**Hand-over after visit: ribbon cable interface module for a DIN rail**

The customer builds control cabinets. Their controllers end in a ten-way ribbon cable, and the field wires are spliced to it by hand. They want a passive module that brings each of the ten conductors out on its own numbered wire terminal. We expect 20,000 a year. Wider versions will follow in smaller numbers, so tooling should carry over. It is a middle-priced product, and price decides between equals.

**Fits to**
- Rail EN 60715 TH35 x 7.5, 34.7 to 35.3 mm wide, lips 1 mm thick, fixed flat on a panel.
- Ten-way ribbon plug to IEC 60603-13: 2 x 5 contacts at 2.54 mm for 0.64 mm square posts, body 18.0 x 6.1 mm, key 4 mm wide, top of strain relief 14.55 mm above the mating face.
- Field wires of 0.2 to 2.5 mm², solid or stranded, arriving from the front. Electricians work from above with a 0.6 x 3.5 mm blade and push with up to 50 N.

**Targets**
- At most 40 mm along the rail with the plug locked in, 52 mm across it and 65 mm out from the panel.
- 1 A and 125 V on each path, fused upstream at 2 A; pollution degree 2; -20 to +50 °C.
- Plastics round live parts to UL 94 V-0.
- The plug takes about 30 N in or out. It must lock, and come off by thumb without pulling the cable.
- A 50 N pull on a 2.5 mm² wire (IEC 60999-1) must leave the wire clamped and the module on the rail.
- A failed module comes off the rail without moving its neighbours.
- Terminal numbers can be changed after wiring.

**The maker** is a connector firm with moulding and stamping shops. It cannot form springs and has no labour for hand soldering.

# The design

**Ten terminals in 40 mm**

The wire size sets the terminal, and the terminal sets the module. A clamp for 2.5 mm² with a wall beside it fits a pitch of 5.08 mm. Ten in one row take 50.8 mm, and I have 40. Two rows of five, shifted half a pitch, take 5.5 x 5.08 + 2.3 for a cover = 30.2 mm.

All wires come from the front, so the rear row has to look over the front one. I raise it 15.24 mm. The lowest point of an upper wire is then 15.24 + 4.3 = 19.54 mm above the board, just over the low row's roof at 19.5. A third level would add another 15.24 mm to a module that already stands 58.7 mm off the panel, and break the 65 mm limit.

The plug header goes behind the rows, standing up. Laid flat, its latch levers alone reach 28.3 mm. With 22.3 mm of terminals and 3.5 mm in front of them that makes 54 mm, over the 52 allowed. Upright, everything fits on a board 32.2 x 41.6 mm.

**A carrier that can grow**

A single moulded base would need a new mould for every width. I use an extruded PVC profile sawn to 28 mm, closed by two identical moulded end plates. A wider version is a longer cut. The profile has 1.5 mm walls, grooves for the board, a hook for the rail's back lip, and two open channels of 2.3 mm bore that take ST2.9 x 9.5 tapping screws from both ends. The end plates lap the sawn ends by 0.6 mm. The board runs on into closer grooves in the plates, which leave it 0.1 mm at each end.

The terminal rows follow the same idea. Each terminal is one polyamide slice 5.08 mm wide, open on one side and closed by the next slice; a cover closes the last. Five-way blocks would mean fewer pieces but a new mould for each width. Slices run at 100,000 a year of each kind, which pays for hard tools. They are drawn along the row, with a slide for the wire funnel. Six or nine pegs a slice press into the neighbour. The low row slides onto two ribs on the tall row, one of them hooked, so both rows go onto the board as one block.

**Clamping 0.2 to 2.5 mm²**

A spring clamp is out, because the firm cannot form springs. A screw that bears on the wire would chew up fine strands. I choose a rising cage: an M3 screw stands on a fixed brass bar and draws a steel loop up under the wire. The opening is 2.6 wide and 3.4 mm high. The stroke is 3.3 mm, so the cage closes to 0.1 mm and grips a 0.5 mm conductor.

At 0.5 N m, usual for M3, the force is about 0.5 / (0.2 x 0.003) = 830 N. It runs from screw tip to bar to wire to cage floor and back up the cage walls, and no plastic lies in that loop. The two walls have 6.6 mm² where the thread cuts into them: 126 MPa. The floor is harder worked. Over its 2.6 mm span, 830 x 2.6 / 8 over a section modulus of 0.47 mm³ gives about 575 MPa, far above soft DC01. The cages therefore have to be case hardened after folding, then zinc plated; the model still has them in plain DC01, and the case depth is to be worked out. An apron on the cage covers the gap beneath it as it rises, so a wire cannot go in under the floor.

Backed out 1.25 mm, the screw leaves its thread and turns idle. Its 4.2 mm head stays captive under a 3.6 mm access hole. A shoulder below the head takes the push of the screwdriver. On the tall row, 50 N bends the board with about 475 N mm; across the line of 1.5 mm holes that is 45 MPa, easy for FR-4.

Both bars are stamped brass, 0.8 mm thick and tinned, and end in a solder pin. Ears on the leg hold the slice down on the board.

**Locking the plug, and getting it off**

Friction alone does not lock a plug, and loose wire bails would have to be formed. Two moulded levers do both jobs. Their hooks close over the strain relief, 14.55 mm above the cavity floor. Their toes lie under the plug. Swung out 35 degrees, each toe rises 3.3 mm. Half of 30 N on a 4.6 mm toe needs 15 x 4.6 / 16.5 = 4 N at the thumb, rising to about 5 N. The levers turn on bought coiled pins, 1.5 x 5 mm.

Levers and shroud are glass-filled PBT, which is stiff in thin walls and stands soldering heat. The contacts are cold-headed brass posts, gold plated. Each is pressed in from above until its collar meets a step.

**Feet without springs**

A separate steel foot would need a spring, so the end plates carry their own. Each has two hooks on arms 1 mm thick and 3.4 mm wide. The recess is 35.5 mm across, and the hooks reach about 1 mm behind the lips. A ramp on each hook wedges the lip against a pad. I estimate 2.9% strain at the pad's blend as the hook passes the rail, to be tested.

This costs strength. At 12.5 N a foot, the arm's root sees 12.5 x 4.7 / 0.77 = 76 MPa, about the yield of dry polyamide and above that of moist. Four dry feet hold about 50 N straight off the rail, moist ones less.

A pulled wire lifts the back harder than two such feet can hold. The profile therefore has a solid hook of its own behind the back lip, 26.4 mm long with a neck 2 mm thick. A press nips its ends back 0.8 mm, clear of the end plates. Solid feet on the plates would make them differ left and right, which costs a second mould. The module is hung on this hook first, then pressed down until the front feet snap.

**Order of assembly**

1. Pass each bar through its cage, run in the screw, and lay the set sideways into its slice.
2. Press up each row with its cover; print the warning on the tall row's rear slope; slide the low row onto the tall one.
3. Press the pins into the shroud; fit the levers and their pivots.
4. Set header and terminals on the board and wave solder all twenty joints in one pass.
5. Screw one end plate to the profile, slide in the board with the header on the hook's side, screw on the other plate.
6. Snap on the ten markers; test continuity and insulation.

**Check against the brief**

- *Size:* met. 36 mm along the rail, 46 across, 58.7 from the panel. Open levers reach 22.6 mm from the middle, 4.6 past the end. Against an identical module butted alongside, the swing stops about a degree early.
- *Rail:* to be tested. 34.7 to 35.3 mm is within the 35.5 mm recess, but that is at most 0.95 mm high. Lips 1 mm thick therefore rest on the ramps and keep the feet bent outward, most of all on the widest rails; the arms' creep has to be worked out. The shoes clear the panel by 0.9 mm.
- *Wires 0.2 to 2.5 mm²:* met by the opening and stroke.
- *Work from above with a 3.5 mm blade:* met on an unwired module. Upper wires with 3.6 mm insulation leave only 1.5 mm between them over the low screws. The low row has to be wired first, and upper wires pushed aside to retighten it. Whether that will do is still to be asked of the customer.
- *50 N push, and 30 N to plug in:* met on the board, at most 45 MPa against FR-4's 300 or more. The feet fail the sum: a push on the low row puts about 22 N on each front arm, and 22 x 4.7 / 0.77 = 134 MPa. They yield before they meet the stops 1.1 mm above them, so the plates must bear on the rail sooner; that is to be tested.
- *1 A:* the 0.64 mm square posts carry 2.4 A/mm². The board's tracks, not laid out here, are thinner and set the limit; they must be sized for the 2 A fuse. I estimate 0.4 W for the whole module; warming is to be tested.
- *125 V, pollution degree 2:* a 0.6 mm wall stands between terminals. To be tested, once creepage and clearance are worked out with the tracks. Header posts are bare while unplugged, and their tips lie only 0.6 mm below the shroud's long walls, so a fingertip can touch live field wiring. A warning printed on the tall row's rear slope, 27.7 x 6 mm and in view above the plug, therefore says to switch off the field wires before unplugging, and to keep them off while the header is open. The print isn't in the model yet, and the hazard stays open until higher walls keep fingers off the posts.
- *-20 to +50 °C:* to be tested, above all the snap arms when cold, and the profile's PVC hook under a wire's pull when warm.
- *V-0:* polyamide and PBT are bought to that grade. The PVC needs its certificate.
- *Plug locks and comes off by thumb:* to be tested. The cavity, at least 18.1 x 6.2 mm, takes the plug's 18.0 x 6.1 mm body. The thumb needs about 5 N, plus what frees the levers' detent pips. The posts stand 5.7 mm above the floor and the plug rises 3.2, so it may not come fully free; the toes must lift further. The hooks sit nearly 5 mm inward of the pivots, so a pull on the cable tends to open the levers; only friction and the pips resist, so the levers need a positive catch.
- *50 N wire pull:* the clamp's grip is to be tested. Staying on the rail isn't fully shown by the sum that follows, and is to be tested too. An upper wire pulls 38.5 mm above the lips, so the back sees 50 x 38.5 / 35 = 55 N against the 25 that its two snap feet hold. Alone they would limit the pull to about 23 N on an upper wire and 38 N on a lower one. Arms strong enough would be half as thick again and strain about 4.3% at every snap. The profile's hook takes the load instead, once the back has risen about 0.5 mm. A wire at the row's end may work only half the hook's length. The lift and the pull then bend its neck with 55 x 2 + 50 x 2.1 = 215 N mm. Over 13.2 x 2 x 2 / 6 = 8.8 mm³ that is 24 MPa, about half the yield of rigid PVC at room temperature. Left to work out before release are PVC's lower strength at 50 °C and the neck's sharp upper corner, which should be rounded. The two front arms fail the sum: the same 55 N presses on them, and 27.5 x 4.7 / 0.77 = 168 MPa is past their yield, so here too the plates must bear on the rail sooner.
- *Removal without moving neighbours:* a screwdriver turns out the two front feet, and the module tilts and slides back off its solid hook. To be tested, especially on the widest rails.
- *Changeable numbers:* the markers snap on; levering them off is to be tested, as there is no notch for the blade; one should be added. On the lower row the upper wires have to be pushed aside first.
- *Wider versions:* met for profile, plates, slices, clamps, levers and markers. Board and shroud are new each time.
- *No springs formed, no hand soldering:* met.
- *Price:* not costed; that has to come before tools are ordered.

One more trade-off: the feet grip lightly along the rail. I estimate that 8 N slides the module, so a row of them needs end brackets. The open levers overhang the row's ends from about 38.8 mm above the panel, so the brackets must be lower than that. The sheet in the box asks for one at each end of a row, reaching no more than 38 mm from the panel.

design.py (build123d, millimetres) builds the pieces and their assembly, and ends with product, the parts list, where each made piece names the folder of its shop programs. Its other words: bodies: what moves as one, the first standing still; joins: how the copies of a body hold; joints: a tree, each at 0 in the pose drawn; holds_by: the pair that keeps a setting, or hand, or load; stops: copies that meet at the end of a range; couples: gears, screws, belts and cables; order: each copy with the way it comes from, and how far; show: about six seconds of the product at work; stands: false if it is held, hung or bolted down; mounted: what a wall, door or bench holds; limbs: a latch, tab or flap that bends as part of its piece; yearly: how many are made in a year; spec: the ratings, loads, sizes and flows of such a product; tools: tool points with their payload.

FILE: design.py
from math import cos, radians, sin, tan

from build123d import *


POLES = 5
DRAFT = 0.5
PLAY = 0.1  # a side, on mouldings
LOOSE = 0.2  # a side, on the extrusion

# Carrier: widths are measured from the middle of the rail
LENGTH = 36
PLATE_T, PLATE_WALL, PLATE_TOP = 4.6, 1.8, 23.3
SIDE_Y, SIDE_TOP, SIDE_KNEE, SIDE_R = 23, 25, 17.3, 2.6
BELLY_Y, BELLY_Z = 21.4, 9.7
RIM, RIM_LAP = 0.6, 0.6
LIP_Y = 20
PROFILE_L = LENGTH - 2 * (PLATE_T - RIM_LAP)
PROFILE_WALL, LEDGE_Y = 1.5, 19.5
SCREW_Y, SCREW_Z = 13.25, 13.4
SINK_W, SINK_H, SINK_DEPTH, CLEAR_D = 7, 6.2, 3, 3.2
PANEL_W, PANEL_H, PANEL_Z = 12, 5.4, 18.7
PORT_D, PORT_BOSS = 2.3, 5.8  # channel for ST2.9
BOARD_L, BOARD_W, BOARD_T, BOARD_TOP = 32.2, 41.6, 1.6, 23.1

# DIN foot for the top-hat rail EN 60715 TH35 x 7.5
RAIL_Z, RECESS_Y, HOOK_Y, HOOK_Z = 6.6, 17.75, 16.45, 3.7
GRIP_Y, GRIP_Z, RAMP_END = 17.3, 5.65, (16.8, 4.9)  # the hook's ramp wedges the lip of a rail from 34.7 wide against the pad
ARM_ROOT, ARM_Z, ARM_T, ARM_W, ARM_STOP, NECK_Y = 12, 7, 1, 3.4, 9.1, 19
GUSSET_Y = 14.5
FOOT_Y, FOOT_H, FOOT_LIP = 22.8, 4.4, 1.3
FLEX_Y, FLEX = 15, 19  # turned so far, the whole hook stands outside the rail's edge
CATCH_Y, CATCH_T, CATCH_Z, CATCH_TOP = 18, 2, 5.2, 8.2  # the profile's solid hook leaves room for a lip 1 mm thick

# Terminals: heights are those of the low row above the board
PITCH, RISE, ROW_STEP, TALL_Y = 5.08, 15.24, 10.5, -3.1
HALF, HEIGHT, SHOULDER, SLOPE = 5.9, 19.5, 13.5, 16
CROWN = HALF - (HEIGHT - SHOULDER) * tan(radians(SLOPE))
WAIST = ROW_STEP - HALF - PLAY
SLICE_WALL, COVER_T = 0.6, 2.3
POCKET = PITCH - SLICE_WALL
ACCESS_D = 3.6  # for a blade 0.6 x 3.5
FUNNEL_W, FUNNEL_TOP, TALL_SILL, LOW_SILL = 4.2, 9.9, 4.2, 2.5
PEG_D, PEG_L, PEG_GRIP = 1.4, 1.2, 0.2
MARKER_W, MARKER_H, MARKER_T, MARKER_Z = 5, 5.4, 0.6, 16.3
GROOVE_AT, GROOVE_W = 2.15, 1.3
GROOVE_DEPTH, BARB, BARB_W, BARB_DEPTH = 1.7, 0.15, 2.6, 0.95

# Rising clamp for 0.2 to 2.5 mm2 (IEC 60999-1)
MOUTH, OPENING = 4.3, 3.4
BAR_W, BAR_T, BAR_R, BAR_Z = 2.3, 0.8, 0.7, MOUTH + OPENING
NOSE_Y, NOSE_L, NOSE_ANGLE = 1.7, 0.8, 45
LEG_Y, LEG_W, TAIL, TAIL_W, LEG_HOLE = 3.4, 1.6, 3.5, 1, 1.5
EAR_Z, EAR_TOP = 4.2, 6.2
CAGE_W, CAGE_D, CAGE_T, CAGE_R, LAP_GAP, TAP_DEPTH = 4.2, 4.4, 0.8, 0.4, 0.05, 5.3
WINDOW = CAGE_W - 2 * CAGE_T
CAGE_Z, ROOF_Z = MOUTH - CAGE_T, BAR_Z + BAR_T + 3 * PLAY
CAGE_TOP = ROOF_Z + 2 * CAGE_T + LAP_GAP
STROKE = OPENING - PLAY  # until the bar's edges meet the cage's bends
APRON_Y, APRON_Z = CAGE_D / 2 + CAGE_R + CAGE_T, MOUTH - STROKE + 2 * PLAY
THROAT_Y, POCKET_TOP = APRON_Y + 0.15, CAGE_TOP + STROKE + 2 * PLAY
THREAD, LEAD, SHANK_L, PILOT_D, PILOT_L = 3, 0.5, 6.3, 2.3, 0.7
LIFT = LEAD  # the cages stand one turn off their floors
HEAD_D, HEAD_H, HEAD_EDGE, SLOT_W, SLOT_DEPTH = 4.2, 1.7, 0.1, 0.7, 0.9
HEAD_Z = BAR_Z + BAR_T + SHANK_L
RUN_OUT = CAGE_TOP - (BAR_Z + BAR_T + PILOT_L)  # backed out so far, the screw leaves its thread and turns idle on its pilot

# Header for a ten-way socket IEC 60603-13: heights above the board
HEADER_Y, HEADER_L, HEADER_W, WALL_TOP, TOWER_TOP = 15.6, 31.4, 8.3, 13, 16.5
CAVITY_L, CAVITY_W, FLOOR, CORING, KEY_W, LATCH_H = 18.2, 6.2, 6.7, 3.6, 4.2, 14.55
GRID, PIN, PIN_TOP, PIN_POINT, PIN_HOLE = 2.54, 0.64, 12.4, 0.3, 1.1
PIN_WIRE, COLLAR_D, COLLAR_H, COLLAR_GRIP = 0.9, 1, 1.2, 0.08
PIVOT_X, PIVOT_Z, ARCH_R, ARCH_DEPTH = 12, 10.2, 1.4, 1.5
PIVOT_D, PIVOT_L, EYE_D = 1.5, 5, 1.8  # coiled pin ISO 8751
LEVER_T, PAD_W, SPUR_W, LEVER_FACE, LEVER_BACK, HEEL = 3, 4.4, 1.3, -2.6, 3.5, 3.7
TOE_L, SOLE, SPUR, SWING = 4.6, 6.1, (2.3, -7.1), 35

FIRST_X = -((POLES + 0.5) * PITCH + COVER_T) / 2 + SLICE_WALL + POCKET / 2
TALL_AT = [(FIRST_X + i * PITCH, TALL_Y) for i in range(POLES)]
LOW_AT = [(x + PITCH / 2, y - ROW_STEP) for x, y in TALL_AT]
CLAMP_AT = [p for t, l in zip(TALL_AT, LOW_AT) for p in ((*t, BOARD_TOP + RISE), (*l, BOARD_TOP))]
LEG_AT = [(x, y + LEG_Y) for x, y, _ in CLAMP_AT]
PIN_AT = [((i - (POLES - 1) / 2) * GRID, HEADER_Y + s * GRID / 2) for i in range(POLES) for s in (-1, 1)]

INNER_FACE = Plane((PLATE_T, 0, 0), x_dir=(0, -1, 0), z_dir=(-1, 0, 0))
# A slice is sketched on its open side: first toward the wire entry, then up
OPEN_SIDE = Plane((POCKET / 2, 0, 0), x_dir=(0, -1, 0), z_dir=(-1, 0, 0))
SEAT = HALF - (MARKER_Z - SHOULDER) * tan(radians(SLOPE))


def both_sides(*points):
    return [*points, *[(-u, v) for u, v in reversed(points)]]


def corners(sketch, *points):
    return [sketch.vertices().sort_by_distance((*p, 0))[0] for p in points]


def trough(inset):
    """The carrier's outer section, set in all round."""
    with BuildSketch() as section:
        Polygon(*both_sides((BELLY_Y, BELLY_Z), (SIDE_Y, SIDE_KNEE), (SIDE_Y, SIDE_TOP)), align=None)
        if inset:
            offset(amount=-inset, kind=Kind.INTERSECTION)
        fillet(section.vertices().group_by(Axis.Y)[1], 10 - inset)
        fillet(section.vertices().group_by(Axis.Y)[-1], SIDE_R - inset)
        fillet(section.vertices().group_by(Axis.Y)[0], 0.7)
    return section.sketch


def board_room(play):
    """The two board grooves and the opening between the lips."""
    with BuildSketch() as room:
        with Locations((0, BOARD_TOP - BOARD_T / 2)):
            Rectangle(BOARD_W + 2 * play, BOARD_T + 2 * play)
            Rectangle(2 * LIP_Y, 5, align=(Align.CENTER, Align.MIN))
    return room.sketch


def make_profile():
    ledge = BOARD_TOP - BOARD_T - LOOSE
    with BuildPart() as profile:
        with BuildSketch(Plane.YZ):
            add(trough(RIM + LOOSE))
            add(trough(RIM + LOOSE + PROFILE_WALL), mode=Mode.SUBTRACT)
            with Locations((0, ledge - 0.6)):  # ledges under the board
                Rectangle(BOARD_W + 1, 1.2)
                Rectangle(2 * LEDGE_Y, 2, mode=Mode.SUBTRACT)
            add(board_room(LOOSE), mode=Mode.SUBTRACT)
            with Locations(*both_sides((SCREW_Y, SCREW_Z))):  # open screw channels
                Circle(PORT_BOSS / 2)
                Circle(PORT_D / 2, mode=Mode.SUBTRACT)
                Rectangle(1.1, 3, align=(Align.CENTER, Align.MIN), mode=Mode.SUBTRACT)
        extrude(amount=PROFILE_L / 2, both=True)
        with BuildSketch(Plane.YZ) as catch:  # solid hook behind the rail's back lip, nipped short of the end plates
            Polygon((15, 11), (CATCH_Y, CATCH_TOP), (CATCH_Y, CATCH_Z), (HOOK_Y, CATCH_Z - 0.3), (HOOK_Y, 4.1), (CATCH_Y, 3),
                    (CATCH_Y + CATCH_T, 3), (CATCH_Y + CATCH_T, 11), align=None)
            fillet(corners(catch, (CATCH_Y, CATCH_Z)), 0.4)
        extrude(amount=LENGTH / 2 - PLATE_T - LOOSE, both=True)
    return profile.part


def shoes():
    """The lower part of both feet: rail hook, curved lead-in and screwdriver lip."""
    crotch = (19.3, 1.7)
    with BuildSketch() as shoe:
        with BuildLine():
            lip = Polyline((19.6, 0), (FOOT_Y, 0), (FOOT_Y - 0.2, 2.2), (FOOT_Y, FOOT_H), (FOOT_Y - FOOT_LIP, FOOT_H), crotch)
            hook = Polyline((GRIP_Y + 0.5, GRIP_Z), (GRIP_Y, GRIP_Z), RAMP_END, (HOOK_Y, HOOK_Z))
            RadiusArc(lip @ 1, hook @ 0, 7)
            RadiusArc(hook @ 1, lip @ 0, -4.2)
        make_face()
        fillet(corners(shoe, (FOOT_Y, 0), (FOOT_Y, FOOT_H), (FOOT_Y - FOOT_LIP, FOOT_H)), 0.4)
        fillet(corners(shoe, crotch, RAMP_END, (HOOK_Y, HOOK_Z)), 0.8)
        mirror(about=Plane.YZ)
    return shoe.sketch


def spring_arms():
    """Each arm thickens to a pad that lies on the rail's lip, and turns down round the lip's edge into the shoe."""
    top, pad, groove = ARM_Z + ARM_T, (16.1, ARM_Z), [(RECESS_Y, RAIL_Z), (RECESS_Y, GRIP_Z + 0.2)]
    neck = [(18.3, 4), (NECK_Y, 5.8), (NECK_Y, top)]
    with BuildSketch() as arms:
        Polygon((ARM_ROOT, top), (ARM_ROOT, ARM_Z), pad, (17, RAIL_Z), *groove, (GRIP_Y, GRIP_Z), (GRIP_Y, 3), (18.3, 2.5), *neck, align=None)
        for points, radius in (([pad], 2.5), (groove, 0.45), (neck, 1.1)):
            fillet(corners(arms, *points), radius)
        mirror(about=Plane.YZ)
    return arms.sketch


def plate_blank():
    """The end plate's outside, with its feet; the face that shows lies at x = 0."""
    with BuildPart() as plate:
        with BuildSketch(INNER_FACE) as face:
            add([trough(0), spring_arms(), shoes()])
            # a stop over each arm keeps it from being overbent; the gap is 1.1 for the mould's blade
            Polygon(*both_sides((ARM_ROOT, ARM_Z), (ARM_ROOT, BELLY_Z), (15.4, BELLY_Z), (15.9, ARM_STOP), (18.2, ARM_STOP), (19.2, BELLY_Z + 0.2)), align=None)
            fillet(corners(face, *both_sides((ARM_ROOT, ARM_Z + ARM_T), (ARM_ROOT, BELLY_Z))), 0.6)
            with Locations((0, PLATE_TOP)):
                Rectangle(2 * LIP_Y, 5, align=(Align.CENTER, Align.MIN), mode=Mode.SUBTRACT)
        extrude(amount=PLATE_T)
        draft(plate.faces() - plate.faces().filter_by(Axis.X), INNER_FACE, DRAFT)
        rim = plate.faces().sort_by(Axis.X)[0].edges().filter_by_position(Axis.Z, BELLY_Z, SIDE_TOP)
        fillet([edge for edge in rim if edge.center().Z > SCREW_Z or abs(edge.center().Y) > NECK_Y], 0.5)
        with BuildSketch(Plane.YZ):  # name panel
            with Locations((0, PANEL_Z)):
                Rectangle(PANEL_W, PANEL_H)
        extrude(amount=0.2, mode=Mode.SUBTRACT)
        with BuildSketch(Plane.YZ):
            with Locations(*both_sides((SCREW_Y, SCREW_Z))):
                SlotOverall(SINK_W, SINK_H)
        extrude(amount=SINK_DEPTH, taper=DRAFT, mode=Mode.SUBTRACT)
        with Locations(*[Plane((0, y, z), z_dir=(-1, 0, 0)) for y, z in both_sides((SCREW_Y, SCREW_Z))]):
            Hole(CLEAR_D / 2)
    return plate.part


def make_end_plate():
    with BuildPart() as relief:  # arms and necks are narrower than the plate and the shoes; each arm widens to its root
        with BuildSketch():
            Polygon((PLATE_T, ARM_ROOT + 0.6), (PLATE_T, SIDE_Y), (ARM_W, SIDE_Y), (ARM_W, GUSSET_Y), align=None)
            mirror(about=Plane.XZ)
        extrude(amount=ARM_Z + ARM_T + PLAY)
        with BuildSketch(Plane.YZ):
            add(shoes())
        extrude(amount=PLATE_T, mode=Mode.SUBTRACT)
    with BuildPart() as coring:  # behind the face, with close grooves for the board's corners
        with BuildSketch(INNER_FACE):
            add(trough(PLATE_WALL))
            with Locations((0, 11.4)):
                RectangleRounded(20, 5.6, 1)
            with Locations(*both_sides((SCREW_Y, SCREW_Z))):
                Circle(SINK_W / 2 + 1.2, mode=Mode.SUBTRACT)
            with Locations(*both_sides((SIDE_Y, BOARD_TOP))):
                Rectangle(2 * (SIDE_Y - LEDGE_Y), 6, mode=Mode.SUBTRACT)
            add(board_room(PLAY))
        extrude(amount=PLATE_T - PLATE_WALL)
        draft(coring.faces() - coring.faces().filter_by(Axis.X), INNER_FACE, DRAFT)
    with BuildPart() as plate:
        add(plate_blank())
        add([relief.part, coring.part], mode=Mode.SUBTRACT)
        with BuildSketch(Plane.YZ.offset(PLATE_T)):  # the profile's seat inside the rim
            add(trough(RIM))
        extrude(amount=-RIM_LAP, mode=Mode.SUBTRACT)
    return plate.part


def make_end_screw():
    """Pan head tapping screw ST2.9 x 9.5."""
    with BuildPart() as screw:
        with BuildSketch(Plane.XZ) as half:
            Polygon((0, -9.5), (0.3, -9.5), (1.45, -7.2), (1.45, 0), (2.75, 0), (2.75, 2.4), (0, 2.4), align=None)
            fillet(corners(half, (2.75, 2.4)), 1.2)
        revolve()
        for plane in (Plane.XZ, Plane.YZ):  # cross recess
            with BuildSketch(plane):
                Polygon(*both_sides((0.5, 0.7), (1.55, 2.4)), align=None)
            extrude(amount=0.35, both=True, mode=Mode.SUBTRACT)
    return screw.part


def make_board():
    with BuildPart() as board:
        with BuildSketch():
            Rectangle(BOARD_L, BOARD_W)
            for places, d in ((PIN_AT, PIN_HOLE), (LEG_AT, LEG_HOLE)):  # plated holes
                with Locations(*places):
                    Circle(d / 2, mode=Mode.SUBTRACT)
        extrude(amount=BOARD_T)
    return board.part


def peg_places(rise):
    upper = both_sides((3.35, rise + 15.6), (4.7, rise + 10.5))
    return upper + ([(-4.7, 17), (2.9, 15), (-2.1, 8.6), (-2.1, 1.8), (3, 1.8)] if rise else both_sides((4.7, 1.8)))


def row_section(rise):
    """The section of a terminal row, on two stand-off feet."""
    back = [(-CROWN, rise + HEIGHT), (-HALF, rise + SHOULDER), (-HALF, 0)]
    front = [(WAIST, 0), (WAIST, SHOULDER), (HALF, SHOULDER + (HALF - WAIST) / tan(radians(SLOPE)))] if rise else [(HALF, 0)]
    with BuildSketch() as section:
        Polygon(*back, *front, (HALF, rise + SHOULDER), (CROWN, rise + HEIGHT), align=None)
        fillet(section.vertices().group_by(Axis.Y)[-1], 0.3)
        with Locations((-0.5 if rise else 0.4, 0)):
            Rectangle(8, 1, mode=Mode.SUBTRACT)
    return section.sketch


def row_ribs():
    """The two hooked ribs of the tall row that carry the low row."""
    with BuildSketch() as ribs:
        Polygon((3, 5.5), (5.2, 5.5), (5.4, 5), (6, 5), (6, 6.6), (3, 6.6), align=None)
        fillet(corners(ribs, (6, 6.6)), 0.5)
        with Locations((6, 17.3)):
            SlotOverall(2.9, 1.2, rotation=SLOPE)
    return ribs.sketch


def marker_seat(rise):
    return Location((SEAT, rise + MARKER_Z), SLOPE - 90)


def slice_blank(rise):
    """A housing slice's outside, about the axis of its screw."""
    with BuildPart() as blank:
        with BuildSketch(OPEN_SIDE):
            add(row_section(rise))
            if rise:
                Polygon((WAIST, 3.8), (WAIST, 8.3), (3.6, 7.7), (3.6, 4.4), align=None, mode=Mode.SUBTRACT)
                add(row_ribs())
            else:
                with Locations((-ROW_STEP, 0)):
                    add(offset(row_ribs(), PLAY, kind=Kind.INTERSECTION, mode=Mode.PRIVATE), mode=Mode.SUBTRACT)
            with Locations(marker_seat(rise)):  # the marker's two grooves
                with Locations(*both_sides((GROOVE_AT - GROOVE_W / 2, 0))):
                    Rectangle(GROOVE_W, 1, mode=Mode.SUBTRACT)
        extrude(amount=PITCH)
        draft(blank.faces() - blank.faces().filter_by(Axis.X), OPEN_SIDE, DRAFT)
    return blank.part


def clamp_room():
    """The cage pocket, and behind it the seat of the bar's ears"""
    side, back, bar_top = CAGE_D / 2 + PLAY, LEG_Y + BAR_T / 2 + PLAY, BAR_Z + BAR_T + 2 * PLAY
    with BuildPart() as room:
        with BuildSketch(OPEN_SIDE):
            Polygon((side, CAGE_Z), (side, POCKET_TOP), (-side, POCKET_TOP), (-side, bar_top), (-back, bar_top),
                    (-back, EAR_Z), (-side, EAR_Z), (-side, CAGE_Z), align=None)
        extrude(amount=POCKET)
        draft(room.faces() - room.faces().filter_by(Axis.X), OPEN_SIDE, DRAFT)
        with BuildSketch(OPEN_SIDE):  # shaft for the cage's apron and the bar's nose
            with Locations((CAGE_D / 2, APRON_Z - PLAY)):
                Rectangle(THROAT_Y - CAGE_D / 2, 8.4, align=Align.MIN)
        extrude(amount=(POCKET + WINDOW) / 2 + 2 * PLAY, taper=DRAFT)
    return room.part


def funnel(sill):
    """The wire entry narrows to the cage's window; its roof stays above the bar's underside."""
    with BuildPart() as entry:
        for y, x, width, low, high in ((THROAT_Y - PLAY, 0, WINDOW, MOUTH, BAR_Z + 0.4), (HALF, -SLICE_WALL / 2, FUNNEL_W, sill, FUNNEL_TOP)):
            with BuildSketch(Plane.XZ.offset(y)):
                with Locations((x, low)):
                    Rectangle(width, high - low, align=(Align.CENTER, Align.MIN))
        loft(ruled=True)
    return entry.part


def housing_slice(rise, sill):
    head_room = HEAD_Z + HEAD_H + RUN_OUT + 2 * PLAY
    inner, catch = GROOVE_AT - MARKER_T - 2 * BARB, GROOVE_AT + BARB + PLAY
    undercut = [(inner, 0), (inner, -GROOVE_DEPTH), (catch, -GROOVE_DEPTH), (catch, -BARB_DEPTH - BARB - PLAY), (GROOVE_AT, -BARB_DEPTH), (GROOVE_AT, 0)]
    with BuildPart() as housing:
        add(slice_blank(rise))
        with Locations((0, 0, rise)):
            add(clamp_room(), mode=Mode.SUBTRACT)
            add(funnel(sill), mode=Mode.SUBTRACT)
        with BuildSketch(OPEN_SIDE):  # undercuts for the marker's barbs, which end short of the peg holes
            with Locations(marker_seat(rise)):
                for s in (-1, 1):
                    Polygon(*[(s * u, v) for u, v in undercut[::s]], align=None)
        extrude(amount=(POCKET + BARB_W) / 2 + PLAY, taper=DRAFT, mode=Mode.SUBTRACT)
        with BuildSketch(OPEN_SIDE):
            with Locations(*both_sides((4.1, rise + 12.4))):  # coring
                RectangleRounded(1.8, 1.3, 0.5)
            if rise:
                with Locations((0.8, 6.2), (-0.2, 14)):
                    RectangleRounded(3.2, 6.2, 0.6)
                with Locations((-LEG_Y, EAR_Z)):  # seat of the long bar's lower ears
                    Rectangle(BAR_T + 2 * PLAY, EAR_TOP - EAR_Z + PLAY, align=(Align.CENTER, Align.MIN))
            else:
                with Locations((-0.3, 2)):
                    RectangleRounded(3.2, 1.3, 0.5)
        extrude(amount=POCKET, taper=DRAFT, mode=Mode.SUBTRACT)
        with BuildSketch(OPEN_SIDE):  # slot for the bar's leg
            with Locations((-LEG_Y, 0)):
                Rectangle(BAR_T + 2 * PLAY, rise + EAR_TOP, align=(Align.CENTER, Align.MIN))
        extrude(amount=(POCKET + LEG_W) / 2 + PLAY, taper=DRAFT, mode=Mode.SUBTRACT)
        # a shoulder under the head takes the screwdriver's push, and the narrow access keeps the screw captive
        for d, low, high in ((THREAD + 2 * PLAY, CAGE_TOP, HEAD_Z), (HEAD_D + 2 * PLAY, HEAD_Z, head_room), (ACCESS_D, head_room, HEIGHT)):
            with BuildSketch(Plane.XY.offset(rise + low)):
                SlotCenterPoint((POCKET / 2, 0), (0, 0), d)
            extrude(amount=high - low, mode=Mode.SUBTRACT)
        with BuildSketch(OPEN_SIDE.offset(PITCH)):
            with Locations(*peg_places(rise)):
                Circle(PEG_D / 2)
        extrude(amount=-PEG_L - 2 * PLAY, mode=Mode.SUBTRACT)
        with BuildSketch(OPEN_SIDE):  # pegs whose five edges crush in the next slice's holes
            with Locations(*peg_places(rise)):
                RegularPolygon((PEG_D + PEG_GRIP) / 2, 5, rotation=90)
        extrude(amount=-PEG_L)
        chamfer(housing.edges().group_by(Axis.X)[-1], 0.15)
        if not rise:  # the upper wires pass over the low row's accesses
            roof = housing.faces().sort_by(Axis.Z)[-1].edges()
            fillet(roof.filter_by_position(Axis.Y, -HEAD_D / 2, HEAD_D / 2).filter_by_position(Axis.X, -POCKET / 2, POCKET / 2), 0.3)
    return housing.part


def make_tall_slice():
    return housing_slice(RISE, TALL_SILL)


def make_low_slice():
    return housing_slice(0, LOW_SILL)


def row_cover(rise):
    with BuildPart() as cover:
        with BuildSketch(OPEN_SIDE):
            add(row_section(rise))
        extrude(amount=-COVER_T, taper=DRAFT)
        if rise:
            with BuildSketch(OPEN_SIDE):  # the ribs' tapered ends lead the low row on, and stop its cover at the half pitch
                add(row_ribs())
            extrude(amount=-PITCH / 2, taper=4)
        with BuildSketch(OPEN_SIDE):  # peg holes
            with Locations(*peg_places(rise)):
                Circle(PEG_D / 2)
        extrude(amount=-PEG_L - 2 * PLAY, mode=Mode.SUBTRACT)
    return cover.part


def make_tall_cover():
    return row_cover(RISE)


def make_low_cover():
    return row_cover(0)


def make_marker():
    with BuildPart() as marker:
        with BuildSketch():
            RectangleRounded(MARKER_W, MARKER_H, 0.5)
        extrude(amount=MARKER_T)
        fillet(marker.edges().group_by(Axis.Z)[-1], 0.2)
        with BuildSketch(Plane.YZ):  # two feet with a 30 degree lead-in and a 45 degree back; the tag bows as they snap
            crest, tip = -BARB_DEPTH - BARB, PLAY - GROOVE_DEPTH
            point = BARB - (crest - tip) * tan(radians(30))
            with Locations((GROOVE_AT, 0)):
                Polygon((0, 0), (-MARKER_T, 0), (-MARKER_T, tip), (point, tip), (BARB, crest), (0, -BARB_DEPTH), align=None)
            mirror(about=Plane.YZ)
        extrude(amount=BARB_W / 2, both=True)
    return marker.part


def make_cage():
    """Strip folded into a loop: the floor presses the wire against the bar, the two lapped ends are the nut."""
    wall, floor, bend = (CAGE_W - CAGE_T) / 2, MOUTH - CAGE_T / 2, CAGE_R + CAGE_T / 2
    under, over, apron = ROOF_Z + CAGE_T / 2, CAGE_TOP - CAGE_T / 2, CAGE_T / 2 - APRON_Y
    with BuildPart() as cage:
        with BuildSketch(Plane.XZ):
            with BuildLine():
                FilletPolyline((wall - bend, under), (-wall, under), (-wall, floor), (wall, floor), (wall, over), (-CAGE_W / 2, over), radius=bend)
            trace(line_width=CAGE_T)
        extrude(amount=CAGE_D / 2, both=True)
        with BuildSketch(Plane.YZ):  # the apron shuts the entry under the rising floor
            with BuildLine():
                FilletPolyline((0, floor), (apron, floor), (apron, APRON_Z), radius=bend)
            trace(line_width=CAGE_T)
        extrude(amount=wall - bend, both=True)
        with Locations((0, apron, APRON_Z)):
            Box(WINDOW, CAGE_T, floor - bend - APRON_Z, align=(Align.CENTER, Align.CENTER, Align.MIN))
        with Locations((0, 0, CAGE_TOP)):  # the thread runs on down both walls
            Hole(THREAD / 2, TAP_DEPTH)
    return cage.part


def make_clamp_screw():
    with BuildPart() as screw:
        with BuildSketch(Plane.XZ) as half:
            Polygon((0, 0), (PILOT_D / 2, 0), (PILOT_D / 2, PILOT_L - 0.1), (THREAD / 2, PILOT_L + 0.1), (THREAD / 2, SHANK_L),
                    (HEAD_D / 2, SHANK_L), (HEAD_D / 2, SHANK_L + HEAD_H), (0, SHANK_L + HEAD_H), align=None)
            chamfer(corners(half, (HEAD_D / 2, SHANK_L + HEAD_H)), HEAD_EDGE)
        revolve()
        with Locations((0, 0, SHANK_L + HEAD_H)):
            Box(HEAD_D, SLOT_W, 2 * SLOT_DEPTH, mode=Mode.SUBTRACT)
    return screw.part


def bar_edge(rise):
    """Half width and height along a bar's leg: solder pin, shank, and ears that hold the slice down and stop the wire."""
    def ears(z, above):
        return [(LEG_W / 2, z + EAR_Z), (CAGE_W / 2, z + EAR_Z), (CAGE_W / 2, z + EAR_TOP - 0.6), (above / 2, z + EAR_TOP)]

    pin = [(0.25, -rise - TAIL), (TAIL_W / 2, -rise - TAIL + 0.6), (TAIL_W / 2, -rise + 0.2), (LEG_W / 2, -rise + 0.8)]
    return pin + (ears(-rise, LEG_W) if rise else []) + ears(0, BAR_W)


def current_bar(rise):
    """The nose turns up and leads the wire under the bar."""
    level, bend, angle = BAR_Z + BAR_T / 2, BAR_R + BAR_T / 2, radians(NOSE_ANGLE)
    knee, reach = -NOSE_Y - bend * tan(angle / 2), NOSE_L + bend * tan(angle / 2)
    with BuildPart() as bar:
        with BuildSketch(Plane.YZ):
            with BuildLine():
                FilletPolyline((LEG_Y, -rise - TAIL), (LEG_Y, level), (knee, level), (knee - reach * cos(angle), level + reach * sin(angle)), radius=bend)
            trace(line_width=BAR_T)
        extrude(amount=CAGE_W, both=True)
        with BuildSketch(Plane.XZ):
            Polygon(*both_sides(*bar_edge(rise), (BAR_W / 2, HEIGHT)), align=None)
        extrude(amount=HALF, both=True, mode=Mode.INTERSECT)
    return bar.part


def make_long_bar():
    return current_bar(RISE)


def make_short_bar():
    return current_bar(0)


def lever_rooms():
    """The slots in both towers."""
    end, cheek, rest = HEADER_L / 2, LEVER_T / 2 + PLAY, PIVOT_Z - SOLE
    lean = tan(radians(DRAFT))
    with BuildPart() as room:
        with BuildSketch(Plane.XZ):  # the shut lever stands on this floor
            Polygon((5.85, 6), (8.2, rest), (end - 1.4, rest), (end - 0.1, 6.1), (end + 1, 6.1), (end + 1, TOWER_TOP), (5.85, TOWER_TOP), align=None)
        extrude(amount=HEADER_W, both=True)
        with BuildSketch(Plane.YZ):
            Polygon(*both_sides((cheek, rest), (cheek + (TOWER_TOP - rest) * lean, TOWER_TOP)), align=None)
        extrude(amount=end + 1, mode=Mode.INTERSECT)
        with BuildSketch(Plane.YZ.offset(PIVOT_X)):  # slot of the spur
            with Locations((0, 3.3)):
                RectangleRounded(SPUR_W + 2 * PLAY, 4, 0.5, align=(Align.CENTER, Align.MIN))
        extrude(amount=end)
        with BuildSketch(Plane.XZ):  # the open lever's spur meets the end of this pit
            stop = PIVOT_X + Vector(SPUR).rotate(Axis.Z, -SWING).X
            Polygon((stop, 2.3), (end - 1.2, 2.3), (end - 0.3, 3.3), (end - 0.3, rest), (stop, rest), align=None)
        extrude(amount=SPUR_W / 2 + PLAY, both=True)
        with BuildSketch(Plane.YZ.offset(PIVOT_X)):  # detent grooves
            Polygon(*both_sides((cheek + 0.7, TOWER_TOP - 2.8), (cheek + 0.9, TOWER_TOP)), align=None)
        extrude(amount=1.3, both=True)
        mirror(about=Plane.YZ)
    return room.part


def tower_relief():
    """What is hollowed out of one long side of the shroud."""
    face = HEADER_W / 2
    with BuildPart() as relief:
        with BuildSketch(Plane.XZ.offset(face)):
            Polygon((8, 0), (PIVOT_X + ARCH_R, 0), (PIVOT_X + ARCH_R, PIVOT_Z), (PIVOT_X - ARCH_R, PIVOT_Z), (PIVOT_X - ARCH_R, 6.4), (8, 4.9), align=None)
            with Locations((PIVOT_X, PIVOT_Z)):
                Circle(ARCH_R)
        extrude(amount=-ARCH_DEPTH)
        with BuildSketch(Plane.XZ.offset(face)):
            with Locations((10.9, 0)):
                SlotOverall(7.6, 2.8, rotation=90)
        extrude(amount=-2)
        with BuildSketch(Plane.XZ):  # the pivot pin turns in this eye
            with Locations((PIVOT_X, PIVOT_Z)):
                Circle(EYE_D / 2)
        extrude(amount=face)
        mirror(about=Plane.YZ)
    return relief.part


def make_shroud():
    end, inner, face = HEADER_L / 2, CAVITY_L / 2, HEADER_W / 2
    with BuildPart() as shroud:
        with BuildSketch(Plane.XZ) as front:
            Polygon(*both_sides((end + PLAY, 0), (end, 9.5), (end - 1, TOWER_TOP), (inner + 0.15, TOWER_TOP), (inner + PLAY, WALL_TOP),
                                (1.3, WALL_TOP), (0.8, WALL_TOP + 0.5)), align=None)
            fillet(corners(front, *both_sides((end - 1, TOWER_TOP))), 0.8)
        extrude(amount=face, both=True)
        with BuildSketch(Plane.XZ.offset(face)):  # raised panel of the key wall
            Rectangle(15.4, WALL_TOP, align=(Align.CENTER, Align.MIN))
        extrude(amount=0.2)
        draft(shroud.faces().filter_by(Axis.Y), Plane.XY, DRAFT)
        with BuildSketch(Plane.XY.offset(TOWER_TOP).reverse()):
            Rectangle(CAVITY_L + PLAY, CAVITY_W + 2 * PLAY)
            with Locations((0, face)):  # key notch
                Rectangle(KEY_W, face)
        extrude(amount=TOWER_TOP - FLOOR, taper=DRAFT, mode=Mode.SUBTRACT)
        with BuildSketch():  # cored under the floor
            RectangleRounded(14, 5.8, 0.5)
        extrude(amount=CORING, taper=DRAFT, mode=Mode.SUBTRACT)
        for size, grip, depth in ((PIN, 0, FLOOR), (COLLAR_D, COLLAR_GRIP, COLLAR_H)):
            with BuildSketch(Plane.XY.offset(FLOOR)):  # the pins go in tail first; only the collar is tight, and it seats on a step
                with GridLocations(GRID, GRID, POLES, 2):
                    Rectangle(size, size - grip)
            extrude(amount=-depth, mode=Mode.SUBTRACT)
        add(lever_rooms(), mode=Mode.SUBTRACT)
        with PolarLocations(0, 2):
            add(tower_relief(), mode=Mode.SUBTRACT)
    return shroud.part


def make_lever():
    """About its pivot, with the hook toward -x."""
    barb, toe = FLOOR + LATCH_H - PIVOT_Z, FLOOR - PIVOT_Z - PLAY
    pad = [(LEVER_FACE, 6.9), (2.3, 6.9), (1.1, 18.1), (LEVER_FACE, 15.3)]
    sides = [Plane.XZ.offset(s * PAD_W / 2) for s in (-1, 1)]
    with BuildPart() as lever:
        with BuildSketch(Plane.XZ) as side:
            hook = [(-5, 13.1), (-5.3, barb), (-4.4, barb)]
            throat = (LEVER_FACE + 0.4, toe)  # clears the socket's corner as the eject toe lifts it
            Polygon(throat, (-TOE_L, toe), (-TOE_L, toe - 0.8), (-3.2, -SOLE), (-0.5, -SOLE), (LEVER_BACK, -HEEL), (LEVER_BACK, -0.5), pad[1],
                    (LEVER_FACE, 14.8), *hook, (-3.8, barb + 0.6), (LEVER_FACE, barb + 0.6), (LEVER_FACE, 0), (throat[0], -1.8), align=None)
            fillet(corners(side, *hook), 0.45)
            fillet(corners(side, throat), 0.8)
        extrude(amount=LEVER_T / 2, both=True, taper=DRAFT)
        with BuildSketch(Plane.XZ) as head:
            Polygon(*pad, align=None)
            fillet(corners(head, pad[2]), 0.9)
        extrude(amount=PAD_W / 2, both=True, taper=DRAFT)
        fillet([edge for side in (0, -1) for edge in lever.edges().group_by(Axis.Y)[side]], 0.25)
        with BuildSketch(Plane.XZ):  # thumb ribs on the pad and the hook
            for at, angle, count in (((-1.6, 16.5), 37, 4), ((-3.7, 14.45), 35, 2)):
                with Locations(Location(at, angle)):
                    with GridLocations(0.77, 0, count, 1):
                        Circle(0.5)
        extrude(amount=PAD_W, both=True, mode=Mode.SUBTRACT)
        with BuildSketch(*sides):  # recessed sides
            Polygon((-1.9, 7.7), (1.5, 7.7), (0.65, 15.9), (-0.1, 15.8), (-1.9, 14.4), align=None)
        extrude(amount=0.6, both=True, taper=5, mode=Mode.SUBTRACT)
        for at, d, depth in (((-0.3, 10), 2.8, 0.7), ((0.4, 16.7), 0.8, 0.1)):  # ejector lands
            with BuildSketch(*sides):
                with Locations(at):
                    Circle(d / 2)
            extrude(amount=depth, both=True, mode=Mode.SUBTRACT)
        with BuildSketch(Plane.XZ):  # the spur ends the opening swing
            lead = (SPUR[0] - 2 * tan(radians(SWING)), SPUR[1] + 2)
            Polygon(lead, SPUR, (3.2, -6.6), (3.3, -HEEL), align=None)
        extrude(amount=SPUR_W / 2, both=True)
        with BuildSketch(Plane.XZ):  # seat of the pivot pin
            Circle(PIVOT_D / 2)
        extrude(amount=LEVER_T, both=True, mode=Mode.SUBTRACT)
        # detent pips: in the tower's grooves when shut, past its end when open
        with Locations(*[Plane((0.6, s * LEVER_T / 2, 5.5), z_dir=(0, s, 0)) for s in (-1, 1)]):
            Cone(0.9, 0.4, 0.35, align=(Align.CENTER, Align.CENTER, Align.MIN))
    return lever.part


def make_pivot():
    """Coiled spring pin, about 1.65 across when free; drawn solid and as fitted"""
    with BuildPart() as pivot:
        Cylinder(PIVOT_D / 2, PIVOT_L, align=(Align.CENTER, Align.CENTER, Align.MIN))
        chamfer(pivot.edges().filter_by(GeomType.CIRCLE), 0.1)
    return pivot.part


def pin_edge():
    """Radius and height along a header pin: both ends are pointed all round, and a collar holds the shroud down."""
    point, wire, collar, seat = PIN_POINT / 2, PIN_WIRE / 2, COLLAR_D / 2, FLOOR - COLLAR_H
    return [(0, -TAIL), (point, -TAIL), (wire, 1 - TAIL), (wire, seat), (collar, seat + 0.2), (collar, FLOOR),
            (wire, FLOOR), (wire, PIN_TOP - 1), (point, PIN_TOP), (0, PIN_TOP)]


def make_pin():
    with BuildPart() as pin:
        with BuildSketch(Plane.XZ):
            Polygon(*pin_edge(), align=None)
        revolve()
        for z, way in ((FLOOR, 1), (FLOOR - COLLAR_H, -1)):  # post and tail are square
            with BuildSketch(Plane.XY.offset(z)):
                Circle(COLLAR_D)
                RectangleRounded(PIN, PIN, 0.05, mode=Mode.SUBTRACT)
            extrude(amount=way * PIN_TOP, mode=Mode.SUBTRACT)
    return pin.part


if __name__ == "__main__":
    end_plate, end_screw, lever, pin, marker = make_end_plate(), make_end_screw(), make_lever(), make_pin(), make_marker()
    tall_slice, low_slice, long_bar, short_bar = make_tall_slice(), make_low_slice(), make_long_bar(), make_short_bar()
    cage, clamp_screw, pivot = make_cage(), make_clamp_screw(), make_pivot()
    ends = [Rot(Z=0), Rot(Z=180)]
    assembly = Compound(children=[
        Location() * make_profile(),  # Profile-1
        *[end * Pos(-LENGTH / 2, 0, 0) * end_plate for end in ends],  # End plate
        *[end * Pos(SINK_DEPTH - LENGTH / 2, y, SCREW_Z) * Rot(Y=-90) * end_screw for end in ends for y in (-SCREW_Y, SCREW_Y)],  # End screw
        Pos(0, 0, BOARD_TOP - BOARD_T) * make_board(),  # Board-1
        *[Pos(*at, BOARD_TOP) * tall_slice for at in TALL_AT],  # Tall slice
        *[Pos(*at, BOARD_TOP) * low_slice for at in LOW_AT],  # Low slice
        Pos(*TALL_AT[-1], BOARD_TOP) * make_tall_cover(),  # Tall cover-1
        Pos(*LOW_AT[-1], BOARD_TOP) * make_low_cover(),  # Low cover-1
        *[Pos(at) * long_bar for at in CLAMP_AT[::2]],  # Long bar
        *[Pos(at) * short_bar for at in CLAMP_AT[1::2]],  # Short bar
        *[Pos(at) * Pos(Z=LIFT) * cage for at in CLAMP_AT],  # Cage
        *[Pos(at) * Pos(Z=BAR_Z + BAR_T) * Rot(Z=90) * clamp_screw for at in CLAMP_AT],  # Clamp screw
        *[Pos(at) * Pos(0, -SEAT, MARKER_Z) * Rot(X=90 - SLOPE) * marker for at in CLAMP_AT],  # Marker
        Pos(0, HEADER_Y, BOARD_TOP) * make_shroud(),  # Shroud-1
        *[Pos(*at, BOARD_TOP) * pin for at in PIN_AT],  # Pin
        *[Pos(0, HEADER_Y, BOARD_TOP) * end * Pos(PIVOT_X, 0, PIVOT_Z) * lever for end in ends],  # Lever
        *[Pos(x, HEADER_Y - PIVOT_L / 2, BOARD_TOP + PIVOT_Z) * Rot(X=-90) * pivot for x in (PIVOT_X, -PIVOT_X)],  # Pivot
    ])

WAYS = range(1, 2 * POLES + 1)
SLICE = {n: f"{'Tall' if n % 2 else 'Low'} slice-{(n + 1) // 2}" for n in WAYS}
BAR = {n: f"{'Long' if n % 2 else 'Short'} bar-{(n + 1) // 2}" for n in WAYS}
NEXT = {n: SLICE.get(n + 2, f"{'Tall' if n % 2 else 'Low'} cover-1") for n in WAYS}
OPEN, SHUT = -LIFT, STROKE - LIFT
TURNS = [rise / LEAD * 360 for rise in (OPEN, SHUT)]
ORANGE, GREY = "#e2803a plastic", "#c9cad6 plastic"
UP, DOWN, LEFT, RIGHT, BACK = [0, 0, 1], [0, 0, -1], [-1, 0, 0], [1, 0, 0], [0, 1, 0]


def foot_box(side):
    low, high = sorted((side * FLEX_Y, side * SIDE_Y))
    return [[-1, low, -1], [PLATE_T + 1, high, ARM_Z + ARM_T + PLAY]]


def put(copies, way, travel):
    return {"put": copies, "from": way, "travel": travel}


def row_steps(ways):
    """Each clamp is built aside, laid into its slice from the open side and shut in by the next."""
    steps = [{"put": [SLICE[ways[0]]]}]
    for n in ways:
        clamp = [{"put": [f"Cage-{n}"]}, {"put": [BAR[n]], "path": [[0, 0, -1.5], [0, 8, 0]]}, put([f"Clamp screw-{n}"], UP, 5)]
        steps += [{"group": f"clamp {n}", "steps": clamp}, put([f"@clamp {n}"], RIGHT, 8), put([NEXT[n]], RIGHT, 5)]
    return steps


product = {
    "name": "Ten-pole ribbon cable interface module for DIN rail",
    "yearly": 20000,
    "pieces": {
        "Profile": {"folder": "profile", "material": "PVC", "finish": ORANGE},
        "End plate": {"folder": "end_plate", "material": "PA6 V0", "finish": ORANGE},
        "End screw": {"bought": "TAPPING 2.9x9.5", "finish": "zinc steel"},
        "Board": {"folder": "board", "material": "FR4", "finish": "#2f4a26 plastic"},
        "Tall slice": {"folder": "tall_slice", "material": "PA6 V0", "finish": ORANGE},
        "Low slice": {"folder": "low_slice", "material": "PA6 V0", "finish": ORANGE},
        "Tall cover": {"folder": "tall_cover", "material": "PA6 V0", "finish": ORANGE},
        "Low cover": {"folder": "low_cover", "material": "PA6 V0", "finish": ORANGE},
        "Long bar": {"folder": "long_bar", "material": "brass C260", "finish": "tin"},
        "Short bar": {"folder": "short_bar", "material": "brass C260", "finish": "tin"},
        "Cage": {"folder": "cage", "material": "steel DC01", "finish": "zinc steel",
                 "threads": [{"male": False, "d": THREAD, "pitch": LEAD, "from": [0, 0, CAGE_TOP], "to": [0, 0, CAGE_TOP - TAP_DEPTH]}]},
        "Clamp screw": {"folder": "clamp_screw", "material": "bolt steel 23MnB4", "finish": "zinc steel",
                        "threads": [{"male": True, "d": THREAD, "pitch": LEAD, "from": [0, 0, PILOT_L], "to": [0, 0, SHANK_L - 1.5 * LEAD]}]},
        "Marker": {"folder": "marker", "material": "PA6 V0", "finish": "#f6f4f8 plastic"},
        "Shroud": {"folder": "shroud", "material": "PBT-GF30 V0", "finish": GREY},
        "Pin": {"folder": "pin", "material": "brass C260", "finish": "gold"},
        "Lever": {"folder": "lever", "material": "PBT-GF30 V0", "finish": GREY},
        "Pivot": {"bought": f"coiled spring pin ISO 8751 {PIVOT_D}x{PIVOT_L}", "material": "stainless spring steel 301", "finish": "stainless steel", "grams": 0.04},
    },
    "bodies": {
        "frame": ["Profile-1"],
        **{f"lever {n}": [f"Lever-{n}", f"Pivot-{n}"] for n in (1, 2)},
        **{f"screw {n}": [f"Clamp screw-{n}"] for n in WAYS},
        **{f"cage {n}": [f"Cage-{n}"] for n in WAYS},
    },
    "joins": [
        *[[SLICE[n], NEXT[n], "press"] for n in WAYS],
        *[[f"Marker-{n}", SLICE[n], "snap"] for n in WAYS],
        *[[BAR[n], "Board-1", "solder"] for n in WAYS],
        *[[f"Pin-{n}", "Shroud-1", "press"] for n in WAYS],
        *[[f"Pin-{n}", "Board-1", "solder"] for n in WAYS],
        *[[f"Pivot-{n}", f"Lever-{n}", "press"] for n in (1, 2)],
    ],
    "joints": [  # the levers are held by their detent pips, the screws by their self-locking thread
        *[{"name": f"latch {n}", "type": "hinge", "on": "frame", "moves": f"lever {n}", "at": [s * PIVOT_X, HEADER_Y, BOARD_TOP + PIVOT_Z],
           "axis": [0, s, 0], "range": [0, SWING], "holds_by": [f"Lever-{n}", "Shroud-1"]} for n, s in ((1, 1), (2, -1))],
        *[{"name": f"turn {n}", "type": "hinge", "on": "frame", "moves": f"screw {n}", "at": [x, y, z + BAR_Z + BAR_T + SHANK_L],
           "axis": [0, 0, -1], "range": TURNS} for n, (x, y, z) in zip(WAYS, CLAMP_AT)],
        *[{"name": f"rise {n}", "type": "slide", "on": "frame", "moves": f"cage {n}", "at": [x, y, z + BAR_Z],
           "axis": UP, "range": [OPEN, SHUT]} for n, (x, y, z) in zip(WAYS, CLAMP_AT)],
    ],
    # An arm bows over its whole length, so its foot turns about the arm's middle until the hook is clear of the rail
    "limbs": [{"name": f"{side} foot {n}", "of": f"End plate-{n}", "range": [0, FLEX], "axis": [s, 0, 0],
               "at": [-turned * (LENGTH - ARM_W) / 2, s * FLEX_Y, ARM_Z + ARM_T / 2], "box": foot_box(s * turned)}
              for n, turned in ((1, 1), (2, -1)) for side, s in (("front", -1), ("back", 1))],
    "couples": [{"follows": f"rise {n}", "drive": f"turn {n}", "ratio": LEAD / 360, "between": [f"Cage-{n}", f"Clamp screw-{n}"]} for n in WAYS],
    "stops": [
        *[{"joint": f"latch {n}", "at": at, "between": [f"Lever-{n}", "Shroud-1"]} for n in (1, 2) for at in (0, SWING)],
        *[{"joint": f"rise {n}", "at": OPEN, "between": [f"Cage-{n}", SLICE[n]]} for n in WAYS],
        *[{"joint": f"rise {n}", "at": SHUT, "between": [f"Cage-{n}", BAR[n]]} for n in WAYS],
    ],
    "order": [
        {"put": ["Profile-1"]},
        put(["End plate-2"], RIGHT, 10),
        put(["End screw-3", "End screw-4"], RIGHT, 15),
        {"group": "board", "steps": [
            {"put": ["Board-1"]},
            {"group": "header", "steps": [{"put": ["Shroud-1"]}, put([f"Pin-{n}" for n in WAYS], UP, 22),
                                          put(["Lever-1", "Lever-2"], UP, 15), put(["Pivot-1", "Pivot-2"], BACK, 10)]},
            put(["@header"], UP, 10),
            {"group": "terminals", "steps": [*row_steps(WAYS[::2]), {"group": "low row", "steps": row_steps(WAYS[1::2])}, put(["@low row"], RIGHT, 30)]},
            put(["@terminals"], UP, 35),
        ]},
        put(["@board"], LEFT, 40),
        put(["End plate-1"], LEFT, 10),
        put(["End screw-1", "End screw-2"], LEFT, 15),
        *[put([f"Marker-{n}"], [0, -cos(radians(SLOPE)), sin(radians(SLOPE))], 5) for n in WAYS],
    ],
    "show": [
        {"move": {"front foot 1": FLEX, "front foot 2": FLEX}, "seconds": 0.6},
        {"move": {"front foot 1": 0, "front foot 2": 0}, "seconds": 0.3},
        {"move": {"latch 1": SWING, "latch 2": SWING}, "seconds": 1},
        {"move": {"latch 1": 0, "latch 2": 0}, "seconds": 1},
        *[{"move": {f"turn {n}": angle for n in WAYS}, "seconds": seconds} for angle, seconds in zip((*TURNS, 0), (0.4, 1.8, 1.3))],
    ],
    "stands": False,
    "mounted": ["End plate-1", "End plate-2"],
    "spec": {
        "size": [LENGTH, 2 * SIDE_Y, round(BOARD_TOP + RISE + HEIGHT, 1)],
        "volts": 125, "amps": 1, "hz": 50, "watts_lost": 0.4,  # ten passive lines for AC or DC, fused upstream
        "mates": [["End plate-1", "DIN foot"], ["End plate-2", "DIN foot"], ["Shroud-1", "IEC 60603-13 header, 10 ways"]],
        # The two front feet are levered out one after the other; the module then tilts and slides back off the profile's solid hook
        "swap": {"pull": UP, "grip": "Profile-1", "release": ["front foot 1", "front foot 2"], "live": False, "tools": True},
        "work": [{"drive": "turn 1", "by": "hand", "out": "rise 1", "travel": STROKE}],
        "loads": [{"joint": "turn 1", "newton_metres": 0.5}, {"on": "Clamp screw-1", "newtons": 50, "way": DOWN},
                  {"joint": "latch 1", "newtons": 30}, {"on": "Shroud-1", "newtons": 30, "way": DOWN}],
    },
}
